We run welding and handling cells for vehicle frames in two shifts, and our own fitters keep the machines going. We need a six-axis industrial robot arm, delivered with a laser welding head; other cells will hang heavier tools on the same arm.

1. It carries 130 kg, tool included, with the load's centre up to 300 mm in front of the tool flange and 150 mm off its axis, and its wrist centre reaches 3.2 m from the base's turning axis.
2. For tool changes, the wrist centre comes back to a point 900 mm in front of that axis and 1,400 mm above the foot.
3. The base turns at least 150 degrees each way, and swings the full load at full reach through 90 degrees, from rest to rest, within 2.5 s. Shoulder and elbow reach 80 degrees/s, the wrist axes 100.
4. Free play in the wrist's roll, and in its bend, moves a point 500 mm from the wrist centre by at most 0.6 mm.
5. The arm with its head weighs at most 1,600 kg.
6. The foot fits our pedestals: 800 x 1,000 mm, eight M24 bolts on an 800 mm circle, 7.5 degrees either side of each diagonal.
7. The tool flange follows ISO 9409-1-160-11-M12.
8. The 400 V control cabinet stands apart; its cables arrive behind the foot. Fibre and cooling hoses come from our ceiling hoist.
9. To suit ISO 10218-1, every axis holds when power fails and can be released by hand, and base, shoulder and elbow have hard end stops.
10. It still knows its position after a year without power.
11. Weld spatter and dust stay out of the joints, and lubricant stays in.
12. The wrist is exchanged as one unit. The base, shoulder and elbow motors come off in place.
13. We expect 1,000 a year at a middle price. The maker will be an ordinary machine builder with machining, sheet metal, welding and assembly, and suppliers of forgings, mouldings, castings, drives and electronics.

---

## What the load asks of each joint

The load weighs 130 x 9.81 = 1,275 N. Its centre lies 200 + 300 mm ahead of the wrist centre and 150 mm aside, a lever of 522 mm, so roll and bend must each hold 1,275 x 0.522 = 666 Nm plus the tilting head's own weight.

The shoulder stands 320 mm ahead of the turning axis and 780 mm up. The lower arm is 1,280 mm long; the forearm is 1,592.5 mm, set 200 mm above the elbow. Leaning 85 degrees, the arm reaches 320 + 1,275 + 1,605 = 3,200 mm. Stretched out, the load puts 1,275 x 3.40 = 4.3 kNm on the shoulder. The arm's own weight adds about 8.5 kNm, an estimate to be tested.

## An open elbow, a sprung shoulder

| Choice | Taken | Alternative | Why it loses |
|---|---|---|---|
| Elbow drive | motor and reducer at the elbow | parallel rod from the shoulder | From full reach to the tool-change point the elbow closes from 175 to 32 degrees. A rod would at best end 18 degrees from dead centre, with 32 % of its lever |
| Shoulder relief | coil springs | counterweight 0.8 m behind | 6.7 kNm needs 850 kg; the mass limit is gone |
| | | none | 12.8 kNm on a reducer rated for 7.0 |
| | | gas cylinder | its charge must be watched and renewed by the buyer's fitters |
| Wrist motors | in the wrist | behind the elbow, with nested shafts | two motors of 6.1 kg cost the shoulder at most 350 Nm; long shafts add wind-up and fill the cable way |
| Main links | ductile iron | aluminium | about 2.4 times the deflection in the same section |

Three nested springs pull on a pin 220 mm from the shoulder axis. They give about 16 kN upright and 31 kN at full lean, where the lever is 217 mm: 31 x 0.217 = 6.7 kNm. The cylinder swings on two trunnions, so the rod sees little side load. The drive keeps about 6.5 kNm at the worst lean, an estimate.

## Six drives

Each rating is the lesser of motor times ratio and what the gearing bears, less some 4 % for the spur gears of axes 4 and 5. At the shoulder the motor could give 35 x 260 = 9.1 kNm; the reducer allows 7.0.

| Axis | Ratio | Speed, degrees/s | Needed | Rated / peak, Nm |
|---|---|---|---|---|
| 1 | 200 | 100 | about 4,500 kgm² to swing | 3,100 / 7,800 |
| 2 | 260 | 90 | about 6,500 Nm | 7,000 / 17,500 |
| 3 | 260 | 90 | about 5,300 Nm | 4,900 / 12,200 |
| 4 | 64 | 170 | 666 Nm and own weight | 1,040 / 2,000 |
| 5 | 186 | 120 | 666 Nm and own weight | 1,040 / 2,000 |
| 6 | 121 | 190 | 1,275 x 0.15 = 191 Nm | 600 / 1,500 |

Axes 1, 2, 3 and 6 use cycloidal reducers whose own bearings carry the next link. The elbow's carrier is held by 22 M12 screws of class 12.9 at radii of 72 to 114 mm. At 70 kN each and friction of 0.15 they hold 22.8 kNm, against a peak of 12.2.

## Keeping the beam still

Roll needs a hollow centre for cables, so two spur stages drive a tube shaft from the side. The last mesh is closed after assembly: the counter shaft's bearings sit in two eccentric bushes, turned from outside by levers. Play is 0.025/133.5 + 0.12/(77.25 x 7.42) = 0.0004 rad, or 1.4 arcmin.

Bend uses a right-angle cartridge and three spur gears. Their centres are bored in one set-up, and idler and pinion are picked by tooth thickness. Play is 2 x 0.025/94.5 = 0.00053 rad, or 1.8 arcmin. Run-out may add 0.6 and 1.6 arcmin.

The tube shaft runs in taper roller bearings of 140 and 130 mm bore, 237 mm apart. With the wrist's weight, the front seat sees about 5 kNm on a 140/100 mm section: 25 MPa, so stiffness sets the size. A bolted extender of 450 mm keeps the ground shaft to 849 mm.

## Pieces at 1,000 a year

| Pieces | Material | Process and what it asks |
|---|---|---|
| Base, frame, lower arm, housings, tube shaft, extender, trunnion blocks | ductile iron | sand cast, then machined; draft, and stock on the machined faces |
| Gear cover, cable cap, wrist cover and lid | aluminium A356 | gravity die cast, faced; drafted hollows |
| Motor pinion, counter wheel | 16MnCr5 | turned, hobbed, case hardened |
| Five gears of module 3 | 16MnCr5 | bought with ground flanks |
| Cable tube, stop pin, eccentric bushes, axle, disc, piston, guide sleeve | steel C45 | turned; running and fitting seats ground where needed |
| Pivot shaft, idler pin | 42CrMo4 | turned from tempered bar |
| Rod eye | 42CrMo4 | sand cast, machined, quenched and tempered |
| Pull rod | hardened shaft steel | sawn, tapped in its soft core |
| Axle liner, cable funnel | acetal | turned |
| Plates, brackets, shims | S235, S355, spring steel | laser cut; one bracket bent |
| Mast bars, tool plate, lid cap | aluminium 6061 | sawn, laser cut, turned |
| Two boards | FR4 | etched and placed |

The lower arm is a box with 11 mm walls. Its open mouth at the hub would let the box skew when axis 1 starts, so a cast web crosses it 230 mm above the shoulder, with a window of 240 x 160 mm for cables. Stress is estimated at ±102 MPa, where as-cast ductile iron bears about ±150.

Motors, reducers, springs, bearings, seals, dampers and connectors are bought. The springs need peening and presetting, which is spring-maker's work.

## Cables through turning joints

The floor cables end at a plate behind the foot. The main harness lies loose in a braid and shares the base's twist over 980 mm, through a tube of 100 mm bore. It climbs inside the lower arm, arches over the elbow and enters the tube shaft from behind. The forearm is open to the cell, so the wrist's plugs are sealed and its housing has drain holes.

A mast on the elbow leads fibre and water to the head. The hoist's bow gives them 2.6 m; the head moves at most 2.53 m from the mast.

## Building and repairing it

Base, axis 1 and frame come first. The upper arm is built on the bench, where the counter shaft's bearing rings are pressed on their own seats so that no force crosses the rollers. Lower arm, upper arm, wrist and balancer follow, then harnesses, covers and oil.

The wrist leaves with twelve M12 screws, after its four motor plug pairs are parted and the harness is freed. Motors 1 to 3 sit outside on four screws each. The brakes are in the motors, so the arm must be propped first. Locking bars for shoulder and elbow must come with the arm, sized to hold half as much again as the estimated 6.5 and 5.3 kNm, either way, with the motor off. The balancer's springs press with about 16 kN even upright, so its pivot and lid may be loosened only in a clamping tool, which has yet to be designed.

## Verdicts

1. Reach: met, 3,200 mm. Load: **missed for continuous holding at the elbow**. A level forearm with the load furthest out needs about 5.3 kNm against 4.9 rated; the peak rating covers short moves. The elbow needs a reducer of the shoulder's size, 7,000 Nm, and larger castings round it. Its 34 kg more put 34 x 9.81 x 1.275 = 0.4 kNm on the shoulder, besides the castings' share, and the springs must be worked out again to take that up. The shoulder has only 7 % in hand, to be tested.
2. Tool-change point: met, with axis 2 at -53 and axis 3 at 65 degrees, where their ranges end at -65 and 70.
3. Base range: met, ±170 degrees, of which the new stop under 9 may take 20 at each end. Swing: 7,800/4,500 = 1.7 rad/s² gives 1.9 s against 2.5, to be tested. Speeds: met, 90 at shoulder and elbow against 80, at least 120 in the wrist against 100.
4. Play, against 0.6 mm: 0.3 mm in roll and 0.5 in bend with run-out, before the bend cartridge's own play. The 0.1 mm left allows that 0.1/500 x 63/22 = 0.0006 rad, or 2 arcmin, a limit that its order must still name; to be tested.
5. Mass: met as drawn, 1,423 kg of 1,600, estimated with head and mast. The larger elbow reducer takes 34 of the 177 kg left; its castings, the new springs, the base stop and the larger dampers must fit in the rest.
6. Foot: met, 720 x 883 mm with sockets. It takes 494 mm behind the axis, where a centred bolt circle leaves 500; only the sockets overhang, by 23. The bolt pattern fits, with eight 30 mm holes.
7. Tool flange: met, eleven M12 threads and a 12 mm pin hole on a 160 mm circle, round a 100 mm recess.
8. Cabinet cables: met, at the plate 490 mm behind the axis. Hoses: not shown to be long enough; the 70 mm to spare must also cover the fibre's bends at mast and head. The bow's length has to be worked out from the fibre's least bending radius.
9. Brakes: one in every motor, their holding torque to be tested. Release: each brake has a button, live only while an enabling button is held; **missed in a power cut**. On the mains alone the buttons go dead, so the cabinet must get a 24 V battery for their service supply, which isn't in the model yet. 7 Ah would do: all six brakes together take 4.6 A, or 4.6 x 0.5 = 2.3 Ah in half an hour. Stops: fitted at shoulder and elbow, but not shown to hold. The load alone brings 0.5 x 130 x (3.40 x 1.57)² = 1.9 kJ to a shoulder damper 40 mm high, or 93 kN if it gives by half. Arm and drive add to that, so larger dampers and their seats have to be worked out for both joints, then tested. **Missed at the base**. The axis 1 pin is near yield at the drive's peak, and a crash at speed will bend it. This stop must be made to catch the arm at 100 degrees/s, 0.5 x 4,500 x 1.75² = 6.9 kJ besides the drive's push, within the 20 degrees of swing to spare; its buffer and its hold on base and frame have to be worked out. A new pin goes in only with the frame lifted off the base. Dampers are also replaced after a crash.
10. Position: met on paper, 7,000 mAh / 0.3 mA = 23,333 hours, or 2.7 years against one.
11. Sealing: to be tested.
12. Exchange: met for the wrist and the base motor; **missed for the shoulder and elbow motors**, which may come off only once their locking bars are there. The bars' sections, and where they grip the castings, have to be worked out. Motor 5 comes out only with the wrist off.
13. Price: not costed; castings, drives and gears must be quoted before release.

Other trade-offs: gear cover and arm housing are reamed together and stay a pair. Spare wrist gears must be picked to fit. Axes 4 and 6 have only the controller's limits. With the laser head upright, the cell's program must stop the bend at 100 degrees upward.

## Before this arm may swing or lose a motor

The model below still has the 4.9 kNm elbow reducer, the bare stop pin and the small dampers, and no locking bars, spring clamping tool or cabinet battery. Stops, bars, clamping tool and battery hold up its release for any cell; the reducer holds it up for the full 130 kg.

design.py (build123d, millimetres) builds the pieces and their assembly, and ends with product, the parts list, where each made piece names the folder of its shop programs. Its other words: bodies: what moves as one, the first standing still; joins: how the copies of a body hold; joints: a tree, each at 0 in the pose drawn; stops: copies that meet at the end of a range; loops: pins that close a linkage; couples: gears, screws, belts and cables; springs: their two ends; cables: drawn only; order: each copy with the way it comes from, and how far; show: about six seconds of the product at work; stands: false if it is held, hung or bolted down; mounted: what a wall, door or bench holds; tube: a soft hose that may be pinched shut; yearly: how many are made in a year; spec: the ratings, loads, sizes and flows of such a product; drives: what moves each axis; tools: tool points with their payload; unit: two parts of one bought reducer or screw; harnesses: wires and cables with their ends, holds and runs, cut to length; tolerances: datums, sizes and fits that matter, by piece. Part 1 of 5:

FILE: design.py
"""Six-axis industrial robot, 130 kg at 3.2 m, with spring balancer and laser head."""
import math
from collections import namedtuple
from functools import cache

from build123d import *


# Axes and pose
SHOULDER_X, SHOULDER_Z = 320, 780
LOWER_ARM, ELBOW_OFFSET, FOREARM, WRIST = 1280, 200, 1592.5, 200
POSE = {1: 11, 2: -16.5, 3: 44, 4: 0, 5: -27.5, 6: 0}
RANGE = {1: (-170, 170), 2: (-65, 85), 3: (-180, 70), 4: (-300, 300), 5: (-120, 120), 6: (-360, 360)}

# Shop sizes
PITCH = {3: 0.5, 4: 0.7, 5: 0.8, 6: 1, 8: 1.25, 10: 1.5, 12: 1.75, 16: 2, 20: 2.5, 24: 3}
TAP_DRILL = {3: 2.5, 4: 3.3, 5: 4.2, 6: 5, 8: 6.8, 10: 8.5, 12: 10.2, 16: 14, 20: 17.5}
CLEARANCE = {3: 3.4, 4: 4.5, 5: 5.5, 6: 6.6, 8: 9, 10: 11, 12: 13.5, 16: 17.5}
COUNTERBORE = {4: 8, 6: 11, 8: 15, 10: 18, 12: 19, 16: 26}
HEAD = {3: (5.5, 2.5), 4: (7, 3), 5: (8.5, 4), 6: (10, 5), 8: (13, 6), 10: (16, 8), 12: (18, 10), 16: (24, 14)}
STOCK, DRAFT, LEAD_IN, PILOT_PLAY, RIM_OVERRUN = 4, 1.5, 0.8, 0.1, 11
BEARING_GRIP = 0.04  # interference of the bearings' seats and journals; half of it up to 50 mm
CORD, RECESS_WIDTH, RECESS_DEPTH = 3, 4, 2.3  # the O-rings are squeezed by 23 %
SHIM = 1  # picked by thickness to preload the taper roller bearings of axes 4 and 5
Damper = namedtuple("Damper", "width length height screws")
SHOULDER_DAMPER, ELBOW_DAMPER, WRIST_DAMPER = Damper(56, 56, 40, (0,)), Damper(80, 32, 35, (-22, 22)), Damper(50, 32, 26, (0,))
ARM_DAMPER, DAMPER_BASE = Damper(44, 44, 20, (0,)), 7
OVERRUN = 0.7  # degrees from the end of a range to its damper

# Base
BASE_SIDE, BASE_R, BASE_TOP, BASE_REAR, FOOT_HEIGHT, SKIRT_GAP = 720, 338, 190, -490, 50, 8
ANCHOR_CIRCLE, ANCHOR_SPREAD = 800, 7.5
TUNNEL_WIDTH, TUNNEL_TOP, HATCH_X, CLAMP_FLOOR, SOCKET_Z, SOCKET_SPREAD = 300, 198, -403, 62, 85, 94
STOP_RADIUS, STOP_PIN_D = 285, 40
CARRIER_1_Z, FRAME_Z = 205, 290
TUBE_FLANGE, BOTTOM_PLATE = 150, (620, 2)
FUNNEL_Z, FUNNEL_SEAT, FUNNEL_BORE, FUNNEL_FLARE = 169, 112, 96, 25
SOCKET_FLANGE, SOCKET_CUT_OUT, SOCKET_SCREWS = (140, 44), (112, 36), (130, 32)  # bulkhead housing of size 24B

# Frame
CHEEK_R, BLOCK_Y, CHEEK_IN, CHEEK_OUT, TURNTABLE_R, DECK_Z = 262, -25, 75, 190, 226, 400
CASE_2_Y, MOTOR_2_Y, BOX_FACE, PARTITION = 100, 200, 262, (105, 119)
MOTOR_1_AT, MOTOR_1_PAD = (-150, 118, 412), 315
BOX_CENTRE, BOX_ROOM = (135, 485), (280, 150)
WINDOW_AT, WINDOW_SIZE = (228, 466), (170, 130)
CABLE_Z, BOX_GROMMET_X, MOTOR_GROMMET_X, GROMMET_SEAT = 490, 245, 345, 44
LEDGES, DAMPER_RADIUS = (-35, 175), 255
POINTER_R, POINTER_ANGLE, POINTER_Z = 230, 200, 307
FRAME_PARTING, LONG_DRAFT, BOX_DEPTH, BOX_WALL = 22, 1.1, 82, 22
CRADLE_HOLE_AT, CRADLE_HOLE_D = (-345, 526), 24  # bears the far end of the cradle's core

# Balancer
TRUNNION_X, BALANCER_Y, TRUNNION_Z, TRUNNION_SHOULDER_D = -365, -190, 640, 57
EYE_RADIUS, EYE_ANGLE, EYE_NECK = 220, 195, 80
BARREL_R, BARREL_REAR, SPRING_WALL, BARREL_NOSE = 158, -195, 340, 372
BLOCK_IN, BLOCK_WIDTH, BLOCK_RISE, CRADLE_Y = 168, 40, 50, -400
ROD_D, ROD_LENGTH, PISTON_STEP, SPRING_PLAY = 60, 547, 12, 1.5
EYE_THREAD, EYE_PITCH, EYE_STEM, EYE_RELIEF, RELIEF_D, RELIEF_R = 27, 2, 40, 8, 24, 3
SPRINGS = {"inner": dict(wire=15, outer=156, active_coils=12.5, free_length=655, hand="right"), "middle": dict(wire=20, outer=210, active_coils=9.5, free_length=710, hand="left"),
           "outer": dict(wire=25, outer=280, active_coils=7.5, free_length=780, hand="right")}  # 16 to 31 kN together
# The springs come from a spring maker, hot-coiled from ground bar, shot-peened and preset. A full reach takes them through 383, 370 and 322 MPa, up to 720,
# where EN 13906-1 gives such springs about 460, 405 and 350 for two million strokes.
BLOCK_DOWEL_X = 42  # between the blocks' screws and those of the hose plate

# Lower arm: rear and front edges as (x, z), faces as y at z = 0 and slope
HUB_R, HEAD_R, ARM_WALL, ARM_PARTING = 198, 166, 11, -250
ARM_FRONT = [(214, 90), (231, 190), (236, 300), (226, 460), (207, 680), (189, 900), (173, 1120)]
ARM_REAR = [(-187, 1270), (-195, 1170), (-185, 1020), (-163, 800), (-139, 580), (-119, 400), (-116, 290), (-136, 195), (-172, 105)]
ARM_OUTER, ARM_CREASE, ARM_SHOULDER, ARM_INNER = (-296, -0.035), (-268, -0.012), (-58, -0.125), (-17, -0.15)
CARRIER_2_Y, HUB_FLOOR, CARRIER_3_Y, HEAD_FLOOR = 30, -5, -205, -235
WEB_Z, WEB_WINDOW, WEB_WINDOW_AT, WEB_FILLET = 230, (240, 160, 70), (58, -205), 4
EAR_R, EAR_OUT, EAR_IN, FORK_GAP = 56, -238, -110, 48
GAUGE_RADIUS, GAUGE_ANGLE = 242, 187

# Arm housing: x along the forearm, y across, z up from axis 3
CASE_3_Y, MOTOR_3_Y, DRUM_R = -150, 45, 170
HOUSING_FRONT, GEAR_JOINT, GEAR_FLOOR, MOTOR_4_X, GEAR_COVER_BACK, CAP_BACK = 200, -165, -108, -68, -215, -295
FRONT_BEARING_X, REAR_BEARING_X, FRONT_SEAL_X, CABLE_ENTRY_X = 142, -95, 184, -258
CLAMP_DECK, MAST_DECK, TOOL_BOX_LUG, GEAR_COVER_RIM = 326, 330, 20, 30
ELBOW_LUG_R, ELBOW_LUG_ANGLE, ELBOW_LUG_WIDTH, ELBOW_STOP_Y = 220, 35, 44, -182

# Forearm and wrist; wrist sizes count from axis 5
SHAFT_END, SHAFT_FLANGE, EXTENDER, COLLAR_R, COLLAR, TUBE_R, SPIGOT_D = -174, 675, 450, 108, 36, 84, 160
WRIST_REAR = SHAFT_FLANGE + EXTENDER - FOREARM
WRIST_OUTLINE = [(0, 0, 123), (-253, 27, 77), (-253, -27, 77)]
FORK_IN, FORK_RELIEF, FORK_OUT, CHAMBER_FLOOR, COVER_HEIGHT, LID_HEIGHT, THROAT, TILT_HALF = 90, 102, 138, 123, 30, 15, -180, 86
MOTOR_5_X, MOTOR_6_X, CASE_6_X, CARRIER_6_X, CARTRIDGE_X, CARTRIDGE_SEAT = -332, 45, 146, 174, -246, 111
DISC_D, TOOL_CIRCLE, TOOL_RECESS = 200, 160, (100, 8)  # ISO 9409-1-160-11-M12
BEARING_BOSS = {-1: CHAMBER_FLOOR, 1: 132}  # the right bearing runs in the gears' oil, the left one in grease for life between two seals
TILT_PAD = (115, -69, 86)

# Tool and dress
CHANGER_LENGTH, TOOL_PLATE, LASER_SIDE, NOZZLE_DROP, LASER_TOP = 75, 10, 90, 130, 520
MAST_FOOT, MAST_ANGLE, MAST_BAR = (165, 62, 385), 168, (50, 25)
MAST_HEEL, MAST_LENGTH, MAST_TIP_HEEL, MAST_TIP = 45, 500, 30, 330

# Bought units and gears
Motor = namedtuple("Motor", "side length flange pilot circle screw shaft shaft_length key room")  # room: the depth of its connection box
LARGE_MOTOR = Motor(180, 324, 18, 130, 215, 12, 32, 58, 10, 44)
MEDIUM_MOTOR = Motor(130, 274, 12, 110, 150, 8, 26, 42, 0, 44)
SMALL_MOTOR = Motor(100, 200, 12, 80, 115, 8, 19, 32, 6, 0)
MOTOR_PILOT, MOTOR_COVER, PINION_SOCKET, CROSS_PIN_Z = 7, 6, (15, 30), 24
GLAND_THREAD, GLAND_BORES, SPOUT_D, SPOUT_END = 32, {LARGE_MOTOR: 19, MEDIUM_MOTOR: 13}, 30, 61
Reducer = namedtuple("Reducer", "flange_d flange body_d spigot carrier_d output nose_d nose bore")
REDUCERS = {1: Reducer(430, 28, 356, 30, 320, FRAME_Z - CARRIER_1_Z, 200, 32, 130), 2: Reducer(440, 38, 372, 45, 344, CASE_2_Y - CARRIER_2_Y, 170, 65, 52),
            3: Reducer(330, 25, 280, 55, 254, CASE_3_Y - CARRIER_3_Y, 150, 75, 52), 6: Reducer(196, 14, 150, 50, 128, CARRIER_6_X - CASE_6_X, 100, 64, 32)}
Gear = namedtuple("Gear", "module teeth shift width pressure", defaults=(20,))
PINION_4, WHEEL_4 = Gear(1.5, 12, 0.4, 24), Gear(1.5, 103, -0.4, 21)
COUNTER_4, MAIN_4 = Gear(3, 12, 0.4, 44), Gear(3, 89, -0.4, 40)
PINION_5, IDLER_5, WHEEL_5 = Gear(3, 22, 0, 30, 25), Gear(3, 41, 0, 30, 25), Gear(3, 63, 0, 30, 25)
BACKLASH = 0.02  # of the module, off each gear's teeth
# The meshes of module 3 are closed to MESH_PLAY at their tightest spot, which leaves 1.4 arcmin on axis 4 and 1.8 on axis 5; run-out adds up to 0.6 and 1.6.
# Axis 4: the counter shaft's bearings sit in two eccentric bushes, whose stems pass out through housing and cover. With the case shut, their levers
# are turned to the same mark and clamped; one mark moves the shaft by 0.026 mm.
# Axis 5: all three centres are bored in one set-up. Idler and pinion are sorted by tooth thickness in steps of 0.01 mm, and picked to suit like the shims.
MESH_PLAY, MOTOR_MESH_PLAY = 0.025, 0.12
THROW, ECCENTRIC_D, ECCENTRIC_LENGTH, COUNTER_REAR_X = 0.15, 56, 24, -180
COUNTER_END_PLAY = 0.5  # the counter shaft floats between the ribs of its two bearings
COUNTER_SHOULDER = GEAR_FLOOR - COUNTER_REAR_X - COUNTER_END_PLAY
STEM_D, STEM_FLAT, STEM_WALL, LEVER, LEVER_REACH, LEVER_MARKS = 18, 6.5, 12, 5, 27, range(-30, 31, 10)
IDLER_FOOT, IDLER_PILOT, IDLER_PILOT_LENGTH = 4.5, 48, 5
Circlip = namedtuple("Circlip", "seat groove width thickness slot")  # DIN 471 on shafts, a snap ring SB in the bore: the groove's diameter, and the slot that it is wide
PIN_CLIP, GEAR_CLIP, PINION_CLIP = Circlip(60, 57, 5.8, 2, 2.15), Circlip(85, 86.8, 3.4, 2, 2.2), Circlip(32, 30.3, 3.6, 1.5, 1.6)
SPLINE_TEETH, SPLINE_BORE, SPLINE_D, SPLINE_WIDTH = 8, 32, 38, 6  # ISO 14
Ring = namedtuple("Ring", "bore outside width")
FRONT_BEARING, REAR_BEARING, WRIST_BEARING = Ring(140, 190, 32), Ring(130, 180, 32), Ring(90, 125, 23)
COUNTER_BEARING, IDLER_BEARING, EYE_BEARING = Ring(20, 47, 18), Ring(60, 85, 25), Ring(45, 85, 28)
COUNTER_RIB = 29.7  # NJ2204: across the one rib of the inner ring, which faces the shaft's shoulder; the rollers stay in the outer ring
TUBE_SEAL, FRONT_SEAL, REAR_SEAL, WRIST_SEAL = Ring(120, 150, 12), Ring(160, 190, 15), Ring(130, 160, 12), Ring(90, 110, 8)
AXLE_SEAL, LEVER_WASHER, FUNNEL_SLEEVE = Ring(100, 125, 8), Ring(8.4, 23, 4), Ring(6.4, 8, 15)
TRUNNION_BEARING, TRUNNION_SHOULDER, BLOCK_LIP = Ring(50, 75, 35), BLOCK_IN + 2, 6
TRUNNION_OUTER_RING = TRUNNION_BEARING._replace(width=28)  # GE50 to ISO 12240-1: narrower than the inner ring, and backed by the block's lip
WIPER, BUSH = Ring(60, 72, 8), Ring(60.08, 65, 40)
Clamp = namedtuple("Clamp", "bore rise spread width screw")  # DIN 3015-1, groups 4, 2 and 5
MAIN_CLAMP, SLIM_CLAMP, CONDUIT_CLAMP = Clamp(30, 21, 40, 59, 45), Clamp(18, 16.5, 26, 42, 35), Clamp(40, 29, 52, 71, 60)
CLAMP_LENGTH, CLAMP_SUNK, CONDUIT_Z = 30, 6, COLLAR_R + 2 + CONDUIT_CLAMP.rise
TIE_MOUNT, TIE_TUNNEL = (14, 24, 10), -6


# Places
def level(z, x=0, y=0, way=1):
    return Plane((x, y, z), x_dir=(1, 0, 0), z_dir=(0, 0, way))


def across(y, x=0, z=0, way=-1):
    return Plane((x, y, z), x_dir=(1, 0, 0), z_dir=(0, way, 0))


def along(x, y=0, z=0, way=1):
    return Plane((x, y, z), x_dir=(0, 1, 0), z_dir=(way, 0, 0))


def moved(plane, u=0, v=0, w=0, turn=0):
    return Plane(plane.location * Pos(u, v, w) * Rot(0, 0, turn))


def flipped(plane):
    return Plane(plane.origin, x_dir=plane.x_dir, z_dir=-plane.z_dir)


def polar(radius, angle, centre=(0, 0)):
    return (centre[0] + radius * math.cos(math.radians(angle)), centre[1] + radius * math.sin(math.radians(angle)))


def circle_of(diameter, count, start=0):
    return [polar(diameter / 2, start + 360 * k / count) for k in range(count)]


def grid(us, vs=(0,)):
    return [(u, v) for u in us for v in vs]


def heading(start, end):
    return math.degrees(math.atan2(end[1] - start[1], end[0] - start[0]))


def centres(a, b, play=MESH_PLAY):
    """The distance at which two gears have this play between their flanks."""
    return a.module * (a.teeth + b.teeth) / 2 + (play - 2 * BACKLASH * a.module) / (2 * math.tan(math.radians(a.pressure)))


def seat_for(ring):
    return ring.outside - BEARING_GRIP / (1 if ring.outside > 50 else 2)


def journal_for(ring):
    return ring.bore + BEARING_GRIP / (1 if ring.bore > 50 else 2)


def tip_radius(gear):
    return gear.module * (gear.teeth / 2 + 1 + gear.shift)


CENTRE = [(0, 0)]
COUNTER_ANGLE, MOTOR_4_ANGLE = 30, -5
COUNTER_AT = polar(centres(COUNTER_4, MAIN_4), COUNTER_ANGLE)
ECCENTRIC_AT = polar(THROW, COUNTER_ANGLE + 90, COUNTER_AT)
MOTOR_4_AT = polar(centres(PINION_4, WHEEL_4, MOTOR_MESH_PLAY), MOTOR_4_ANGLE, COUNTER_AT)
GEAR_CASE = [(0, 0, 162), (*MOTOR_4_AT, 92), (*COUNTER_AT, 122)]
GEAR_CASE_BEHIND = [(u, -v, r) for u, v, r in GEAR_CASE[::-1]]
IDLER_REACH = centres(IDLER_5, WHEEL_5)
IDLER_ANGLE = math.degrees(math.acos((IDLER_REACH ** 2 + CARTRIDGE_X ** 2 - centres(PINION_5, IDLER_5) ** 2) / (2 * IDLER_REACH * CARTRIDGE_X)))
IDLER_AT = polar(IDLER_REACH, IDLER_ANGLE)
PINION_5_ANGLE = heading(IDLER_AT, (CARTRIDGE_X, 0))

ON_BASE = Rot(0, 0, -POSE[1])
ON_FRAME = Pos(0, 0, 0)
ON_LOWER = Pos(SHOULDER_X, 0, SHOULDER_Z) * Rot(0, POSE[2], 0)
ON_UPPER = ON_LOWER * Pos(0, 0, LOWER_ARM) * Rot(0, POSE[3], 0)
ON_TUBE = ON_UPPER * Pos(0, 0, ELBOW_OFFSET) * Rot(POSE[4], 0, 0)
ON_WRIST = ON_TUBE * Pos(FOREARM, 0, 0)
ON_TILT = ON_WRIST * Rot(0, POSE[5], 0)
ON_DISC = ON_TILT * Rot(POSE[6], 0, 0)
EYE_AT = polar(EYE_RADIUS, EYE_ANGLE)
PULL = (ON_LOWER * Pos(EYE_AT[0], BALANCER_Y, EYE_AT[1])).position - Vector(TRUNNION_X, BALANCER_Y, TRUNNION_Z)
BALANCER_TILT = math.degrees(math.atan2(PULL.Z, PULL.X))
ON_BALANCER = Pos(TRUNNION_X, BALANCER_Y, TRUNNION_Z) * Rot(0, -BALANCER_TILT, 0)
ON_ROD = ON_BALANCER * Pos(PULL.length, 0, 0)
PISTON_X = -EYE_NECK - ROD_LENGTH
SPRING_LENGTH = SPRING_WALL - PULL.length - PISTON_X


# Sketches
def outline(points):
    """A closed outline through (u, v) corners; a third number rounds that corner."""
    with BuildSketch() as sketch:
        Polygon(*[p[:2] for p in points], align=None)
        for u, v, radius in (p for p in points if len(p) == 3):
            fillet(sketch.vertices().sort_by_distance((u, v, 0))[0], radius)
    return sketch.sketch


def belt_arcs(circles):
    """Each (u, v, radius) circle with the angles at which a belt meets and leaves it; they are listed anticlockwise."""
    def leaves(a, b):
        return math.degrees(math.atan2(b[1] - a[1], b[0] - a[0]) - math.acos((a[2] - b[2]) / math.dist(a[:2], b[:2])))
    angles = [leaves(circles[k - 1], here) for k, here in enumerate(circles)]
    return [(*here, first, first + (last - first) % 360) for here, first, last in zip(circles, angles, angles[1:] + angles[:1])]


def belt(circles, grow=0):
    """The outline that a belt takes round the circles."""
    arcs = [[polar(radius + grow, a, (u, v)) for a in (first, (first + last) / 2, last)] for u, v, radius, first, last in belt_arcs(circles)]
    with BuildSketch() as sketch:
        with BuildLine():
            for arc, after in zip(arcs, arcs[1:] + arcs[:1]):
                ThreePointArc(*arc)
                Line(arc[-1], after[0])
        make_face()
    return sketch.sketch


def oblong(width, height, radius=0, at=(0, 0)):
    with BuildSketch() as sketch:
        with Locations(at):
            RectangleRounded(width, height, radius) if radius else Rectangle(width, height)
    return sketch.sketch


def rounds(diameter, spots=CENTRE, bore=0):
    with BuildSketch() as sketch:
        with Locations(*spots):
            Circle(diameter / 2)
            if bore:
                Circle(bore / 2, mode=Mode.SUBTRACT)
    return sketch.sketch


def slot(length, width):
    return belt([((length - width) / 2, 0, width / 2), ((width - length) / 2, 0, width / 2)])


def spaced(sketch, count, start=0.0):
    """Evenly spaced spots round an outline."""
    wire = sketch.face().outer_wire()
    return [(round(p.X, 1), round(p.Y, 1)) for p in (wire.position_at((k + start) / count) for k in range(count))]


def spline_corners(play=0):
    """The straight-sided teeth of the wrist pinion's spline, on a core that lies inside its bore."""
    root, tip, half = SPLINE_BORE / 2 - 1, SPLINE_D / 2 - play, SPLINE_WIDTH / 2
    return [polar(side, angle + 90, polar(radius, angle)) for angle in range(0, 360, 360 // SPLINE_TEETH) for radius, side in ((root, -half), (tip, -half), (tip, half), (root, half))]


def toothed(gear):
    """An involute spur gear with a tooth on +x."""
    m, z, pressure = gear.module, gear.teeth, math.radians(gear.pressure)
    base, root, tip = m * z / 2 * math.cos(pressure), tip_radius(gear) - 2.25 * m, tip_radius(gear) + 0.05
    thickness = (math.pi / 2 + 2 * gear.shift * math.tan(pressure) - BACKLASH) / z + math.tan(pressure) - pressure

    def half(radius):
        angle = math.acos(min(base / radius, 1))
        return math.degrees(thickness - math.tan(angle) + angle)
    start = max(base, root)
    radii = [start + (tip - start) * f for f in (0, 0.15, 0.4, 0.7, 1)]
    edges = []
    for mid in (360 * k / z for k in range(z)):
        rise, fall = ([Vector(polar(r, mid + side * half(r))) for r in radii] for side in (-1, 1))
        gap = [Vector(polar(root, mid + a)) for a in (half(start), 180 / z, 360 / z - half(start))]
        edges += [Edge.make_spline(rise), Edge.make_three_point_arc(rise[-1], polar(tip, mid), fall[-1]), Edge.make_spline(fall[::-1]), Edge.make_three_point_arc(*gap)]
        if start > root:
            edges += [Edge.make_line(polar(root, mid - half(start)), rise[0]), Edge.make_line(fall[0], gap[0])]
    return Face(Wire(edges))


# Features
def pad(sketch, plane, height, mode=Mode.ADD, taper=0):
    extrude(plane * sketch, abs(height), dir=plane.z_dir * math.copysign(1, height), taper=taper, mode=mode)


def turned(profile, plane=Plane.XY, mode=Mode.ADD):
    """A profile of (radius, height) corners, revolved about the plane's normal."""
    revolve(plane.location * (Plane.XZ * outline(profile)), Axis(plane.origin, plane.z_dir), mode=mode)


def drafted(sketch, plane, height, edge=0, taper=DRAFT):
    """A cast boss: drafted from the plane upward, its top edge rounded."""
    with BuildPart() as boss:
        extrude(sketch, height, taper=taper)
        if edge:
            fillet(boss.edges().group_by(Axis.Z)[-1], edge)
    return plane * boss.part


def drafted_both_ways(sketch, parting, above, below, edges=(0, 0)):
    with BuildPart() as body:
        add(drafted(sketch, parting, above, edges[0], LONG_DRAFT))
        add(drafted(sketch, parting, below, edges[1], LONG_DRAFT).mirror(parting))
    return body.part


def stud(diameter, plane, height, edge=3):
    with BuildPart() as boss:
        turned([(0, 0), (diameter / 2 + 0.04 * height, 0), (diameter / 2, height, edge), (0, height)], plane)
    return boss.part


# A machined face or bore: all above the plane is taken off, within size (a diameter, two sides, or a belt's circles), round a boss;
# lead chamfers its mouth, and on a boss may be a cone's (drop, length).
Seat = namedtuple("Seat", "plane size height boss lead", defaults=(0, False))
# Holes that enter at the plane, depth to the drill's tip; thread is (size, depth), and its pitch if that is fine; flat ones are counterbores and spot faces, cut from behind where a wall is in the way.
Holes = namedtuple("Holes", "plane spots diameter depth thread flat reamed behind countersink", defaults=(None, False, False, False, 0))
# A screwed joint on a link: the plane is its face, and the heads bear at grip above it.
Joint = namedtuple("Joint", "link plane spots size length grip")


def tapped(plane, spots, size, depth):
    return Holes(plane, spots, TAP_DRILL[size], math.ceil(depth + 1.5 * PITCH[size] + 0.3 * size), (size, depth))


def threads_for(joint):
    return tapped(joint.plane, joint.spots, joint.size, math.ceil(joint.length - joint.grip + 1.6 * PITCH[joint.size]))


def passages_for(joint, sunk=0, plane=None, behind=False):
    """Clearance holes in the clamped piece, with counterbores if the heads are sunk."""
    top = (plane or joint.plane).offset(joint.grip + sunk)
    holes = [Holes(top, joint.spots, CLEARANCE[joint.size], joint.grip + sunk + round(0.34 * joint.size + 0.5, 1))]
    return holes + [Holes(top, joint.spots, COUNTERBORE[joint.size], sunk, flat=True, behind=behind)] * bool(sunk)


def machine(seats):
    for plane, size, height, boss, lead in seats:
        if isinstance(size, (tuple, list)):
            pad(oblong(*size, 10) if isinstance(size, tuple) else belt(size, RIM_OVERRUN), plane, height, Mode.SUBTRACT)
            continue
        outer, inner = [(size / 2, height)], [(boss / 2, height)]
        if lead and boss:
            drop, length = (LEAD_IN, LEAD_IN) if lead is True else lead
            inner = [(boss / 2 - drop, height), (boss / 2, height - length)]
        elif lead:
            outer = [(size / 2, height - LEAD_IN), (size / 2 + LEAD_IN, height)]
        turned([(boss / 2, 0), (size / 2, 0), *outer, *inner], plane, Mode.SUBTRACT)


@cache
def hole_shape(diameter, depth, thread, flat, countersink):
    r = diameter / 2
    mouth = [(thread[0] / 2, 0), (thread[0] / 2, -thread[1]), (r, -thread[1])] if thread else [(r, 0)]
    with BuildPart() as hole:
        turned([(0, 0), *mouth, (r, -depth + (0 if flat else 0.6 * r)), (0, -depth)])
        if countersink:
            turned([(0, 0), (countersink / 2, 0), (0, -countersink / 2)])
    return hole.part.solid()


def drill(patterns):
    for flat in (False, True):
        holes = [h.plane.location * Pos(*spot) * hole_shape(h.diameter, h.depth, h.thread, h.flat, h.countersink) for h in patterns if h.flat == flat for spot in h.spots]
        if holes:
            add(holes, mode=Mode.SUBTRACT)


def arm_plane(face, inward=0):
    """A sloping face of the lower arm, looking to -y, moved inward (to +y) by so much."""
    return Plane((0, face[0] + inward, 0), x_dir=(1, 0, 0), z_dir=(0, -1, face[1]))


def ledge(angle, side):
    """The face of the frame that a shoulder damper sits on."""
    x, z = polar(DAMPER_RADIUS, angle, (SHOULDER_X, SHOULDER_Z))
    nx, nz = polar(1, angle + side * 90)
    return Plane((x, 11, z), x_dir=(0, 1, 0), z_dir=(nx, 0, nz))


def damper_seat(striker, limit, damper, pivot=Pos()):
    """Where a damper sits on the link before, so that this face meets it just beyond the limit of its axis."""
    return flipped(Plane(pivot * Rot(0, limit + math.copysign(OVERRUN, limit), 0) * striker.location).offset(damper.height))


def damper_joint(link, plane, damper):
    return Joint(link, plane, grid(damper.screws), 8, 20, DAMPER_BASE)


def motor_corner(motor):
    """How far a motor's bevelled corners stand from its axis."""
    return motor.circle / 2 - HEAD[motor.screw][0] / 2 - 2


def cover_spots(motor):
    return circle_of(2 * motor_corner(motor) - 17, 4, 45)


def on_axis_4(x, at=(0, 0), way=1):
    return along(x, at[0], ELBOW_OFFSET + at[1], way)


def on_axis_2(y, way=-1):
    return across(y, SHOULDER_X, SHOULDER_Z, way)


def motor_joint(link, plane, motor):
    return Joint(link, plane, circle_of(motor.circle, 4, 45), motor.screw, {12: 40, 8: 25}[motor.screw], motor.flange)


def clamp_joint(link, plane, clamp):
    """The cable runs along the plane's y."""
    return Joint(link, plane, grid((-clamp.spread / 2, clamp.spread / 2)), 6, clamp.screw, 2 * clamp.rise - CLAMP_SUNK)


LINKS = {"base": ON_BASE, "frame": ON_FRAME, "balancer": ON_BALANCER, "rod": ON_ROD, "lower arm": ON_LOWER, "upper arm": ON_UPPER,
         "tube": ON_TUBE, "wrist": ON_WRIST, "tilt": ON_TILT, "disc": ON_DISC}
HOOD_INSIDE = flipped(arm_plane(ARM_OUTER, 22))
HOSE_PLATE, PANEL, SHEET = 8, 4, 3
MAST_PLANE = moved(across(MAST_FOOT[1], MAST_FOOT[0], MAST_FOOT[2]), turn=MAST_ANGLE)
MAST_TIP_PLANE = moved(MAST_PLANE, MAST_LENGTH - 35, 0, MAST_BAR[1], turn=-72)
BOX_COVER = across(BOX_FACE, *BOX_CENTRE, way=1)
BOX_ROOF = Plane(Pos(0, BOX_FACE - BOX_DEPTH, BOX_CENTRE[1] + BOX_ROOM[1] / 2 + BOX_WALL) * Rot(-DRAFT, 0, 0))
BOARD_SIZE, BOARD_GAP, SWITCH_HEIGHT, BUTTON_PLAY, GUARD = (104, 120, 1.6), 13, 5, 0.5, 8
BOARD_HOLES = grid((-47, 47), (-55, 0, 55))
BOARD_PLANES = {name: across(BOX_FACE - BOARD_GAP, BOX_CENTRE[0] + u, BOX_CENTRE[1]) for name, u in (("measurement", -34), ("brake", 78))}
GUARD_PLANE = across(BOX_FACE + SHEET, BOARD_PLANES["brake"].origin.X, BOX_CENTRE[1], 1)
# The floors of the eccentric bushes' seats, looking into the gear case, with x toward the thin side; and the faces outside that their levers lie on
ECCENTRIC_FLOORS = {end: moved(on_axis_4(x, ECCENTRIC_AT, way), w=-ECCENTRIC_LENGTH, turn=way * (COUNTER_ANGLE - 90)) for end, x, way in (("front", GEAR_FLOOR, -1), ("rear", COUNTER_REAR_X, 1))}
LEVER_FACES = {end: flipped(floor.offset(-STEM_WALL)) for end, floor in ECCENTRIC_FLOORS.items()}

ELBOW_LUG = moved(across(ELBOW_STOP_Y, *polar(ELBOW_LUG_R, ELBOW_LUG_ANGLE)), turn=ELBOW_LUG_ANGLE)
ELBOW_ENDS = {"front": (RANGE[3][1], -1), "rear": (RANGE[3][0], 1)}
WRIST_ENDS = {"upper": (RANGE[5][0], 1), "lower": (RANGE[5][1], -1)}
DAMPERS = {
    "front shoulder damper": ("frame", ledge(LEDGES[0], 1), SHOULDER_DAMPER),
    "rear shoulder damper": ("frame", ledge(LEDGES[1], -1), SHOULDER_DAMPER),
    **{f"{end} elbow damper": ("lower arm", damper_seat(Plane(moved(ELBOW_LUG, 0, side * ELBOW_LUG_WIDTH / 2).location * Rot(side * (DRAFT - 90), 0, 0)), limit, ELBOW_DAMPER, Pos(0, 0, LOWER_ARM)), ELBOW_DAMPER)
       for end, (limit, side) in ELBOW_ENDS.items()},
    **{f"{end} wrist damper": ("wrist", damper_seat(level(side * TILT_PAD[2], *TILT_PAD[:2], side), limit, WRIST_DAMPER), WRIST_DAMPER) for end, (limit, side) in WRIST_ENDS.items()},
    "arm damper": ("lower arm", along(208, -208, 770), ARM_DAMPER),  # fends hoses and tools off the arm's front edge
}
CLAMPS = {
    "base clamp": ("base", moved(level(CLAMP_FLOOR, -362), turn=-90), MAIN_CLAMP),
    "frame clamp": ("frame", moved(across(63, 168, CABLE_Z - 6), turn=-90), MAIN_CLAMP),
    "window clamp": ("frame", level(458, 272, -62), MAIN_CLAMP),
    "hub clamp": ("lower arm", moved(HOOD_INSIDE, 35, -300), MAIN_CLAMP),
    "head clamp": ("lower arm", moved(HOOD_INSIDE, -35, -1020), MAIN_CLAMP),
    "elbow clamp": ("upper arm", moved(level(CLAMP_DECK, -15), turn=45), MAIN_CLAMP),
    "rear clamp": ("upper arm", moved(on_axis_4(CABLE_ENTRY_X + SLIM_CLAMP.rise, (135, -20), -1), turn=90), SLIM_CLAMP),
    "base hose clamp": ("base", moved(level(CLAMP_FLOOR, -362, 14 - SOCKET_SPREAD), turn=-90), SLIM_CLAMP),
    "post hose clamp": ("frame", moved(across(CRADLE_Y + HOSE_PLATE, -405, 880, 1), turn=50), SLIM_CLAMP),
    "strip hose clamp": ("frame", moved(across(CRADLE_Y, 25, 728), turn=-90), SLIM_CLAMP),
    "hub hose clamp": ("lower arm", moved(HOOD_INSIDE, 95, -300), SLIM_CLAMP),
    "head hose clamp": ("lower arm", moved(HOOD_INSIDE, 20, -1020), SLIM_CLAMP),
    "elbow hose clamp": ("upper arm", moved(level(CLAMP_DECK, 50), turn=40), SLIM_CLAMP),
    "cheek hose clamp": ("frame", along(16, 10, 680, -1), SLIM_CLAMP),
    "motor clamp": ("frame", moved(BOX_ROOF, 60, 50, turn=-90), SLIM_CLAMP),
    "wrist clamp": ("wrist", moved(across(111, -196, -22, 1), turn=-90), SLIM_CLAMP),
    "rear conduit clamp": ("tube", moved(level(COLLAR_R + 2, SHAFT_FLANGE + COLLAR / 2), turn=-90), CONDUIT_CLAMP),
    "front conduit clamp": ("tube", moved(level(COLLAR_R + 2, SHAFT_FLANGE + EXTENDER - COLLAR / 2), turn=-90), CONDUIT_CLAMP),
}
TIE_MOUNTS = {name: moved(across(113, x, z, 1), turn=turn) for name, x, z, turn in (("bend tie", -105, -6, 50), ("power tie", 10, -83, 90), ("resolver tie", -28, -92, 90))}
CLUSTER_ANGLES = (172, -8)
CLUSTERS = [polar(r, mid + step * (k - (n - 1) / 2)) for mid in CLUSTER_ANGLES for r, n, step in ((114, 5, 10.5), (93, 4, 13), (72, 2, 17)) for k in range(n)]
MAIN_GEAR_RING = circle_of(102, 14)
MAIN_GEAR_DOWELS = MAIN_GEAR_RING[::7]
J = {
    "carrier 1": Joint("base", level(CARRIER_1_Z, way=-1), circle_of(270, 18, 10), 16, 60, CARRIER_1_Z - FUNNEL_Z),
    "connector plate": Joint("base", along(BASE_REAR, 0, 103, -1), grid((-134, 134), (-70, 0, 70)), 6, 12, PANEL),
    "power socket": Joint("base", along(BASE_REAR - PANEL, 0, SOCKET_Z, -1), grid(*[(-size / 2, size / 2) for size in SOCKET_SCREWS]), 4, 10, 6),
    "funnel": Joint("base", level(FUNNEL_Z, way=-1), circle_of(160, 3), 6, 25, FUNNEL_SLEEVE.width),
    "earth": Joint("base", level(CLAMP_FLOOR, -368, 52), CENTRE, 6, 12, 0),
    "hatch": Joint("base", level(TUNNEL_TOP, HATCH_X), grid((-62, 0, 62), (-124, 124)), 6, 12, SHEET),
    "bottom plate": Joint("base", level(SKIRT_GAP + 4, way=-1), circle_of(BOTTOM_PLATE[0] - 24, 4), 6, 12, BOTTOM_PLATE[1]),
    "case 1": Joint("frame", level(FRAME_Z, way=-1), circle_of(396, 24, 7.5), 12, 50, REDUCERS[1].flange),
    "motor 1": motor_joint("frame", moved(level(MOTOR_1_AT[2], *MOTOR_1_AT[:2]), turn=90), LARGE_MOTOR),
    "case 2": Joint("frame", on_axis_2(CASE_2_Y), circle_of(408, 32, 360 / 64), 12, 60, REDUCERS[2].flange),
    "motor 2": motor_joint("frame", moved(on_axis_2(MOTOR_2_Y, 1), turn=90), LARGE_MOTOR),
    "pointer": Joint("frame", Plane(Rot(0, 0, POINTER_ANGLE) * along(POINTER_R, 0, POINTER_Z).location), grid((-16, 16)), 6, 12, SHEET),
    "box cover": Joint("frame", BOX_COVER, grid((-148, -50, 50, 148), (-83, 83)), 6, 12, SHEET),
    "button guard": Joint("frame", GUARD_PLANE, grid((-36, 36), (-28, 28)), 6, 12, GUARD),
    **{f"{name} board": Joint("frame", plane, BOARD_HOLES, 3, 8, BOARD_SIZE[2]) for name, plane in BOARD_PLANES.items()},
    "box earth": Joint("frame", across(PARTITION[1], 60, 520, 1), CENTRE, 4, 10, 0),
    "battery": Joint("frame", across(BOX_FACE, BOX_CENTRE[0] - 112, BOX_CENTRE[1]), grid((0,), (-48, 48)), 3, 8, 5),
    **{f"{side} block": Joint("frame", level(TRUNNION_Z - BLOCK_RISE, TRUNNION_X, BALANCER_Y + way * (BLOCK_IN + BLOCK_WIDTH / 2)), grid((-60, 60)), 12, 50, 28)
       for side, way in (("outer", -1), ("inner", 1))},
    "hose plate": Joint("frame", across(CRADLE_Y), [(-392, 568), (-342, 568), (-370, 512), (-320, 512)], 10, 25, HOSE_PLATE),
    "hose strip": Joint("frame", across(CRADLE_Y), grid((-296, -184), (646,)), 10, 16, HOSE_PLATE),
    "hose post": Joint("frame", across(CRADLE_Y, -395, 725, 1), grid((-28, 28)), 6, 16, HOSE_PLATE),
    "lid": Joint("balancer", along(BARREL_REAR, way=-1), circle_of(330, 8, 22.5), 12, 30, 12),
    "lid cap": Joint("balancer", along(BARREL_REAR - 12, way=-1), circle_of(130, 4, 45), 6, 16, 6),
    "sleeve": Joint("balancer", along(BARREL_NOSE), circle_of(118, 6), 8, 25, 10),
    "piston": Joint("rod", along(PISTON_X, way=-1), circle_of(35, 4, 45), 12, 50, 28),
    "carrier 2": Joint("lower arm", across(CARRIER_2_Y), circle_of(310, 21, EYE_ANGLE)[2:-1], 16, 60, CARRIER_2_Y - HUB_FLOOR),
    "pivot": Joint("lower arm", across(BALANCER_Y + 38, *EYE_AT), CENTRE, 12, 90, 70),
    "carrier 3": Joint("lower arm", across(CARRIER_3_Y, 0, LOWER_ARM), CLUSTERS, 12, 50, CARRIER_3_Y - HEAD_FLOOR),
    "case 3": Joint("upper arm", across(CASE_3_Y), circle_of(306, 24, 7.5), 12, 45, REDUCERS[3].flange),
    "motor 3": motor_joint("upper arm", moved(across(MOTOR_3_Y, way=1), turn=0), LARGE_MOTOR),
    "motor 4": motor_joint("upper arm", moved(on_axis_4(MOTOR_4_X, MOTOR_4_AT), turn=-90), MEDIUM_MOTOR),
    "gear cover": Joint("upper arm", on_axis_4(GEAR_JOINT, way=-1), [(u, -v) for u, v in spaced(belt(GEAR_CASE, -11), 14)], 8, 25, 12),
    **{f"{end} lever": Joint("upper arm", face, CENTRE, 8, 14, LEVER + LEVER_WASHER.width) for end, face in LEVER_FACES.items()},
    "cable cap": Joint("upper arm", on_axis_4(GEAR_COVER_BACK, way=-1), [polar(92, a) for a in (70, 180, 290)], 6, 16, 7),
    "mast foot": Joint("upper arm", level(MAST_DECK, MAST_FOOT[0]), grid((-18, 18), (-30, 25)), 8, 20, HOSE_PLATE),
    "mast": Joint("upper arm", flipped(MAST_PLANE), grid((-25, 25)), 8, 20, HOSE_PLATE),
    "mast tip": Joint("upper arm", MAST_TIP_PLANE, [(-18, -13), (18, 13)], 8, 40, MAST_BAR[1]),
    "tool box": Joint("upper arm", moved(across(MOTOR_3_Y, 215, -25, 1), turn=0), grid((0,), (-45, 45)), 6, 16, 6),
    "main gear": Joint("tube", along(SHAFT_END - SHIM, way=-1), [p for p in MAIN_GEAR_RING if p not in MAIN_GEAR_DOWELS], 8, 40, 26),
    "extender": Joint("tube", along(SHAFT_FLANGE), circle_of(192, 12), 12, 60, COLLAR),
    "wrist": Joint("tube", along(SHAFT_FLANGE + EXTENDER, way=-1), circle_of(192, 12), 12, 60, COLLAR),
    "tube plate": Joint("tube", across(-TUBE_R - 2, 530), grid((-22, 22)), 4, 10, SHEET),
    "motor 5": motor_joint("wrist", along(MOTOR_5_X, way=-1), SMALL_MOTOR),
    "idler": Joint("wrist", moved(across(-CHAMBER_FLOOR, *IDLER_AT), turn=45), circle_of(30, 4), 12, 40, 19),
    "cartridge": Joint("wrist", across(-CARTRIDGE_SEAT, CARTRIDGE_X), circle_of(119, 8, 22.5), 6, 16, 5),
    **{f"{side} cover": Joint("wrist", across(way * FORK_OUT, way=way), [(u, s * v) for u, v in (polar(114, 18), polar(114, 58), (-25, 112), (-125, 104), (-235, 96), (-312, 60)) for s in (-1, 1)], 6, 16, 6)
       for side, way in (("right", -1), ("left", 1))},
    **{name: Joint("wrist", plane, [(0, -TIE_TUNNEL)], 4, 10, 5) for name, plane in TIE_MOUNTS.items()},
    "wheel 5": Joint("tilt", across(-TILT_HALF), circle_of(68, 8, 22.5), 10, 70, 53),
    "axle": Joint("tilt", across(TILT_HALF, way=1), circle_of(68, 6), 8, 50, 36),
    "motor 6": motor_joint("tilt", along(MOTOR_6_X, way=-1), SMALL_MOTOR),
    "case 6": Joint("tilt", along(CASE_6_X), circle_of(174, 12, 15), 8, 25, REDUCERS[6].flange),
    "disc": Joint("disc", along(CARRIER_6_X), circle_of(74, 8, 22.5), 10, 25, 7),
    "changer": Joint("disc", along(WRIST), circle_of(TOOL_CIRCLE, 6), 12, 30, 14),
    "tool plate": Joint("disc", along(WRIST + CHANGER_LENGTH), grid((-58, 58), (-25, 25)), 8, 25, TOOL_PLATE),
    "laser head": Joint("disc", along(WRIST + CHANGER_LENGTH + TOOL_PLATE, 0, 200, -1), grid((-25, 25), (-60, 60)), 8, 25, TOOL_PLATE),
    **{name: clamp_joint(*clamp) for name, clamp in CLAMPS.items()},
    **{name: damper_joint(*damper) for name, damper in DAMPERS.items()},
}
BOXED_MOTORS = {1: LARGE_MOTOR, 2: LARGE_MOTOR, 3: LARGE_MOTOR, 4: MEDIUM_MOTOR}
J.update({f"motor cover {axis}": Joint(J[f"motor {axis}"].link, J[f"motor {axis}"].plane.offset(motor.length), cover_spots(motor), 6, 16, MOTOR_COVER) for axis, motor in BOXED_MOTORS.items()})
# Oil plugs, M16; each oil room has one to fill it and one to drain it, that of axis 1 at the foot of its reducer's case.
WRIST_PLUGS = [(*at, COVER_HEIGHT - 6) for at in ((-102, -68), (-250, 60))]
DRAIN = Plane(Rot(0, 0, 45) * along(REDUCERS[1].body_d / 2 - 1, 0, 64).location)
PLUGS = {"frame": [on_axis_2(MOTOR_2_Y, 1).shift_origin((SHOULDER_X + dx, MOTOR_2_Y, SHOULDER_Z + dz)) for dx, dz in ((0, 125), (60, -115))]
         + [level(DECK_Z + 6, 70, -95), Plane(J["case 1"].plane.location * DRAIN.location)],
         "lower arm": [across(HEAD_FLOOR, 0, LOWER_ARM)],
         "upper arm": [on_axis_4(GEAR_JOINT - 34, at, -1) for at in ((225, 40), (86, -96))] + [along(-160, -72, 0, -1)],
         "wrist": [moved(J["right cover"].plane, *plug) for plug in WRIST_PLUGS]}
GEAR_DOWELS = [(u, -v) for u, v in spaced(belt(GEAR_CASE, -11), 14, 0.5)[::7]]
BLOCK_DOWELS, WHEEL_DOWELS = grid((-BLOCK_DOWEL_X, BLOCK_DOWEL_X)), circle_of(72, 4)
# The gear cover is screwed to the empty arm housing, set on mandrels in its two seats. The dowel holes are drilled and reamed through the cover
# into the housing; then both are numbered, parted and washed, and stay a pair
REAMED_TOGETHER = [["Arm housing", "Gear cover"]]
DOWEL_D, DOWEL_DEPTH = 8, 16
# Main gear and tilt wheel are centred by their pilots and clocked by one dowel in a close radial slot, so that any gear fits any casting.
# That dowel and the screws' friction carry the peak torque; the other dowels have play in the gear, and back them in a crash
DOWEL_SLOT, DOWEL_PLAY = (9, DOWEL_D + 0.02), 0.3
# O-rings of the oil rooms: link, the face that each seals, and its bore
O_RINGS = {**{f"case {axis}": (*J[f"case {axis}"][:2], unit.body_d) for axis, unit in REDUCERS.items()},
           **{f"motor {k + 1}": (*J[f"motor {k + 1}"][:2], motor.pilot) for k, motor in enumerate([LARGE_MOTOR] * 3 + [MEDIUM_MOTOR] + [SMALL_MOTOR] * 2)},
           **{f"{end} eccentric": ("upper arm", floor, STEM_D) for end, floor in ECCENTRIC_FLOORS.items()},
           "cable tube": ("base", level(CARRIER_1_Z), TUBE_FLANGE - 2 * RECESS_WIDTH), "oil way": ("lower arm", flipped(J["carrier 3"].plane), SMALL_MOTOR.pilot)}


def recess(name, width=RECESS_WIDTH):
    _, face, bore = O_RINGS[name]
    return Seat(face.offset(-RECESS_DEPTH), bore + 2 * width, RECESS_DEPTH)


def sealed_seat(name, depth):
    """The bore for a motor's or reducer's pilot, with the O-ring's recess at its mouth."""
    _, face, bore = O_RINGS[name]
    return [recess(name), Seat(face.offset(-depth), bore, depth - RECESS_DEPTH, lead=True)]


def plug_holes(planes, depth):
    return [h for p in planes for h in (Holes(p.offset(8), CENTRE, 26, 8, flat=True), Holes(p, CENTRE, TAP_DRILL[16], depth, (16, depth - 8)))]


def dowel_holes(plane, spots, depth=DOWEL_DEPTH, play=0):
    return [Holes(plane, spots, DOWEL_D + play, depth, reamed=True)]


def zero_marks(*planes, depth=4):
    """Witness holes, drilled in the jig of a link's screw holes. Those on both sides of a joint stand in line when its axis is at zero"""
    return [Holes(plane, CENTRE, 5, depth) for plane in planes]


# Castings: each is its skin with machining stock, less its cored rooms, its seats and its holes.
ANCHORS = [polar(ANCHOR_CIRCLE / 2, corner + side * ANCHOR_SPREAD) for corner in range(45, 360, 90) for side in (-1, 1)]
BASE_SEATS = [
    *[Seat(level(0, *foot, -1), (290, 290), 6) for foot in grid((-230, 230), (-230, 230))], Seat(J["funnel"].plane, 300, 4), Seat(J["funnel"].plane.offset(-31), FUNNEL_SEAT, 31, lead=True),
    Seat(level(CARRIER_1_Z + 5), 390, 8), Seat(level(CARRIER_1_Z), REDUCERS[1].carrier_d, 5, lead=True), Seat(level(CARRIER_1_Z - 6), TUBE_FLANGE, 6, lead=True),
    Seat(J["hatch"].plane, (180, TUNNEL_WIDTH + 20), 8), Seat(J["connector plate"].plane, (TUNNEL_WIDTH + 40, 240), 16)]
BASE_HOLES = [
    Holes(level(0, way=-1), ANCHORS, 30, FOOT_HEIGHT + 1, flat=True), Holes(level(FOOT_HEIGHT + 2), ANCHORS, 50, 4, flat=True),
    *passages_for(J["carrier 1"]), *[threads_for(J[name]) for name in ("connector plate", "hatch", "bottom plate", "base clamp", "base hose clamp", "earth", "funnel")],
    *zero_marks(level(BASE_TOP, *polar(POINTER_R + SHEET, POINTER_ANGLE)))]

@cache
def base_skin():
    with BuildPart() as skin:
        turned([(0, SKIRT_GAP), (BASE_R, SKIRT_GAP), (BASE_R - 8, 165, 20), (305, BASE_TOP, 25), (192, BASE_TOP, 8), (180, CARRIER_1_Z + 5 + STOCK), (0, CARRIER_1_Z + 5 + STOCK)])
        corner = BASE_SIDE / math.sqrt(2)
        for angle in range(45, 360, 90):
            diagonal = moved(Plane.XY, turn=angle)
            foot = outline([(270, -132), (corner - 132, -132, 14), (corner, 0, 45), (corner - 132, 132, 14), (270, 132)])
            add(drafted(foot, diagonal.offset(SKIRT_GAP), FOOT_HEIGHT - SKIRT_GAP, 6))
            add(drafted(foot, flipped(diagonal.offset(SKIRT_GAP)), SKIRT_GAP + STOCK))
            for side in (-108, 108):
                loft([diagonal.offset(z) * oblong(tip - 250, width, 11, ((tip + 250) / 2, side)) for z, tip, width in ((20, 388, 40), (125, 372, 35), (168, 345, 31), (186, 305, 25))])
        add(drafted(oblong(260, TUNNEL_WIDTH + 10, 12, (BASE_REAR + 124.5, 0)), level(SKIRT_GAP), BASE_TOP - 3 - SKIRT_GAP, taper=1.1))
        add(drafted(oblong(170, TUNNEL_WIDTH - 12, 10, (HATCH_X, 0)), level(BASE_TOP - 10), TUNNEL_TOP + STOCK - BASE_TOP + 10))
        add(drafted(oblong(54, 56, 12, (-STOP_RADIUS, 0)), level(BASE_TOP - 20), 92, 10))  # stop lug of axis 1
        for angle in [side + k * 7.5 for side in (90, 270) for k in range(-2, 3)]:  # ribs that locate extra stops
            add(drafted(oblong(72, 20, 7, (290, 0)), moved(level(150), turn=angle), 49, 4))
        for side in (-1, 1):  # pockets over the guide sleeves' places
            add(drafted(oblong(80, 70, 14, (345, 0)), moved(level(BASE_TOP + 10, way=-1), turn=side * 17), 140, 8, taper=3), mode=Mode.SUBTRACT)
    return skin.part


@cache
def base_rooms():
    with BuildPart() as rooms:
        turned([(0, -40), (316, -40), (308, 167, 45), (52, 167), (52, 250), (0, 250)])
        for side in (-1, 1):
            pad(oblong(110, 100, 20, (345, 0)), moved(level(40), turn=side * 17), 140, Mode.SUBTRACT)
        pad(oblong(240, 150, 20), along(BASE_REAR - 60, 0, 103), 320)
        pad(oblong(122, 210, 20), level(150, HATCH_X + 3), 100)
        add(drafted(oblong(44, 180, 8, (-362, -22)), level(0), CLAMP_FLOOR), mode=Mode.SUBTRACT)
        for angle in range(0, 360, 90):  # lugs of the bottom plate
            add(drafted(oblong(46, 32, 10, (BOTTOM_PLATE[0] / 2 - 2, 0)), moved(flipped(J["bottom plate"].plane), turn=angle), 22, 4), mode=Mode.SUBTRACT)
    return rooms.part


def make_base():
    with BuildPart() as base:
        add(base_skin())
        add(base_rooms(), mode=Mode.SUBTRACT)
        machine(BASE_SEATS)
        drill(BASE_HOLES)
    return base.part


STOP_PIN_TOP, STOP_SCREW_Z, SWING_TILTS = 362, 335, (-19, -9, 0, 30)
NOSE = ((415, 380), (508, 555))
NOSE_RECESS = moved(Plane(Pos(NOSE[0][0], 28, NOSE[0][1]) * Rot(0, 90 - heading(*NOSE), 0) * along(1, way=-1).location), 0, -55)
GROMMETS = [across(PARTITION[1], BOX_GROMMET_X, CABLE_Z, 1), across(CHEEK_OUT, MOTOR_GROMMET_X, CABLE_Z, 1)]
FRAME_SEATS = [
    Seat(J["case 1"].plane, 2 * TURNTABLE_R + 16, 10), *sealed_seat("case 1", 32),
    Seat(level(FRAME_Z + 74, way=-1), TUBE_SEAL.outside, 16), Seat(level(STOP_PIN_TOP, STOP_RADIUS, way=-1), STOP_PIN_D + 0.1, STOP_PIN_TOP - FRAME_Z),
    Seat(J["motor 1"].plane, (190, 190), 8), *sealed_seat("motor 1", 14),
    *[Seat(J[f"{side} block"].plane, (190, 70), 10) for side in ("outer", "inner")],
    Seat(J["case 2"].plane, 448, 8), *sealed_seat("case 2", 47), Seat(moved(J["hose plate"].plane, -340, 520), (260, 200), 8),
    Seat(on_axis_2(MOTOR_2_Y, 1), 340, 8), *sealed_seat("motor 2", 34), Seat(BOX_COVER, (340, 210), 8)]
FRAME_HOLES = [
    *[threads_for(J[name]) for name in ("case 1", "motor 1", "case 2", "motor 2", "front shoulder damper", "rear shoulder damper", "box cover", "box earth", "outer block", "inner block",
                                        "pointer", "hose plate", "frame clamp", "window clamp", "cheek hose clamp", "motor clamp")],
    tapped(on_axis_2(CHEEK_IN), [polar(243, a) for a in range(-22, 60, 15)], 12, 20),  # places of extra stops
    Holes(across(-45, STOP_RADIUS, STOP_SCREW_Z), CENTRE, TAP_DRILL[10], 36, (10, 30)),
    *[Holes(J[f"{side} block"].plane, BLOCK_DOWELS, 12, 24, reamed=True) for side in ("outer", "inner")], *plug_holes(PLUGS["frame"][:3], 50),
    *zero_marks(moved(on_axis_2(BLOCK_Y), *polar(GAUGE_RADIUS, GAUGE_ANGLE)), depth=10)]


def swing_plane(tilt):
    """Across the balancer, at one tilt of its swing."""
    return Plane(Pos(TRUNNION_X, BALANCER_Y, TRUNNION_Z) * Rot(0, -tilt, 0) * along(0).location * Rot(0, 0, 90))


def frame_side():
    shoulder = (SHOULDER_X, SHOULDER_Z)
    return outline([(-38, 300, 18), (305, 300, 50), (*NOSE[0], 90), (*NOSE[1], 60), (*polar(290, -38, shoulder), 18), (*polar(CHEEK_R, -24, shoulder), 40),
                    *[(*polar(CHEEK_R / math.cos(math.radians(22.5)), a, shoulder), CHEEK_R - 12) for a in (2, 47, 92, 137)],
                    (*polar(CHEEK_R, 163, shoulder), 40), (*polar(288, 175, shoulder), 18), (15, 640, 200), (-38, 470, 150)])


@cache
def frame_cheek():
    with BuildPart() as taper:
        turned([(160, 12), (330, -106), (330, 30), (160, 30)], on_axis_2(CHEEK_OUT, 1))
        pad(outline([(60, 740), (230, 570), (230, 1200), (60, 1200)]), along(-50), 750, Mode.INTERSECT)
    with BuildPart() as cheek:
        add(drafted_both_ways(frame_side(), across(FRAME_PARTING), FRAME_PARTING - BLOCK_Y, CHEEK_OUT - FRAME_PARTING, (10, 14)))
        pad(outline([(0, 0), *[polar(450, a) for a in (LEDGES[0], 20, 70, 120, LEDGES[1])]]), on_axis_2(CHEEK_IN), 120, Mode.SUBTRACT)
        pad(rounds(452), on_axis_2(CASE_2_Y - STOCK), 140, Mode.SUBTRACT)
        add(taper.part, mode=Mode.SUBTRACT)
        for angle in (53, 68):  # lugs on the rim
            add(stud(46, moved(on_axis_2(CHEEK_IN + 1, 1), *polar(CHEEK_R - 10, -angle)), 42, 8))
        turned([(0, -10), (182, -10), (156, MOTOR_2_Y + STOCK - CHEEK_OUT), (0, MOTOR_2_Y + STOCK - CHEEK_OUT)], on_axis_2(CHEEK_OUT, 1))
        add(drafted(oblong(*(size + 2 * BOX_WALL for size in BOX_ROOM), 18), BOX_COVER.offset(-BOX_DEPTH), BOX_DEPTH + STOCK))
        add(box_room(), mode=Mode.SUBTRACT)
    return cheek.part


def cradle_front(top):
    return outline([(40, 300), (-170, 300), (-262, 352, 80), (CRADLE_Y - STOCK, 478, 50), (CRADLE_Y - STOCK, top), (40, top)])


@cache
def frame_cradle():
    top = TRUNNION_Z - BLOCK_RISE + STOCK
    side = outline([(-56, 310), (-56, 395), (-163, 421, 150), (-269, 508, 70), (-283, top + 20), (-450, top + 20), (-450, 559, 25), (-337, 422, 80), (-223, 332, 30)])
    with BuildPart() as cradle:
        add(drafted(side, across(FRAME_PARTING), FRAME_PARTING - CRADLE_Y + STOCK, taper=LONG_DRAFT))
        pad(cradle_front(top), along(-460), 420, Mode.INTERSECT)
    return cradle.part


@cache
def frame_skin():
    pad_edge, pad_end = (J["pointer"].plane.from_local_coords((u, 0)) for u in (27, -107))
    with BuildPart() as skin:
        turned([(0, FRAME_Z - STOCK), (TURNTABLE_R - 1, FRAME_Z - STOCK), (TURNTABLE_R, 321), (TURNTABLE_R - 2, 345, 10), (198, 352, 12), (176, DECK_Z, 26), (0, DECK_Z)])
        add(frame_cradle())
        for tilt in SWING_TILTS:
            turned([(0, -260), (BLOCK_IN - 2 + tilt / 30, -260), (BLOCK_IN - 2 + tilt / 30, 378, 30), (0, 378)], swing_plane(tilt), Mode.SUBTRACT)
        add(frame_cheek())
        add(nose_recess(), mode=Mode.SUBTRACT)
        add(drafted(oblong(192, 192, 24), level(MOTOR_1_PAD, *MOTOR_1_AT[:2]), MOTOR_1_AT[2] + STOCK - MOTOR_1_PAD))
        pad(outline([(pad_edge.X, pad_edge.Y), (-190, pad_edge.Y), (-190, FRAME_PARTING), (pad_end.X, FRAME_PARTING), (pad_end.X, pad_end.Y)]), level(POINTER_Z - 12), 66)
        add(drafted(outline([(-240, 324), (-240, 352), (-310, 408), (-308, 356, 8), (-280, 354, 6), (-276, 324, 8)]), across(FRAME_PARTING), 30, 4))  # stepped ledge
        for x in (-16, 30):  # ribs on the turntable
            pad(outline([(-216, 340), (-216, 349), (-180, DECK_Z - 2, 6), (-160, DECK_Z - 2), (-160, 340)]), along(x - 7), 14)
        add(stud(76, level(DECK_Z - 8, STOP_RADIUS, way=-1), DECK_Z - FRAME_Z - 14, 5))
        add(stud(40, PLUGS["frame"][2].offset(-30), 32))
        add(window_shelf())
        pad(oblong(50, 30, 5), J["cheek hose clamp"].plane, -16)
    return skin.part


def box_room():
    return drafted(oblong(*BOX_ROOM, 14), flipped(BOX_COVER.offset(STOCK)), BOX_FACE + STOCK - PARTITION[1], taper=LONG_DRAFT)


def nose_recess():
    return drafted(outline([(-40, 45, 14), (-24, -45, 14), (24, -45, 14), (40, 45, 14)]), NOSE_RECESS, 26, 5, taper=10)


def window_shelf():
    with BuildPart() as shelf:
        pad(oblong(150, 75, 14, (310, -47)), level(436), 22)
        pad(outline([(-78, 440), (-78, 436), (-40, 426, 30), (-24, 392), (-24, 440)]), along(334), 36)
    return shelf.part


CRADLE_ROOM = [(-120, 338), (-216, 350, 20), (-325, 436, 66), (-414, 545, 8), (-298, 545, 10), (-284, 496, 70), (-172, 404, 100), (-120, 386)]


@cache
def cradle_room():
    with BuildPart() as room:
        pad(outline(CRADLE_ROOM), across(FRAME_PARTING + 1), 389)
        pad(outline([(40, 300), (-140, 300), (-253, 364, 70), (-366, 466, 40), (-366, 600), (40, 600)]), along(-460), 420, Mode.INTERSECT)
        for tilt in SWING_TILTS:
            pad(rounds(2 * BLOCK_IN + 22 + tilt / 15), swing_plane(tilt).offset(-260), 660, Mode.SUBTRACT)
        pad(rounds(350), level(FRAME_Z), 140, Mode.SUBTRACT)
        pad(rounds(CRADLE_HOLE_D), across(-360, *CRADLE_HOLE_AT), 80)
    return room.part
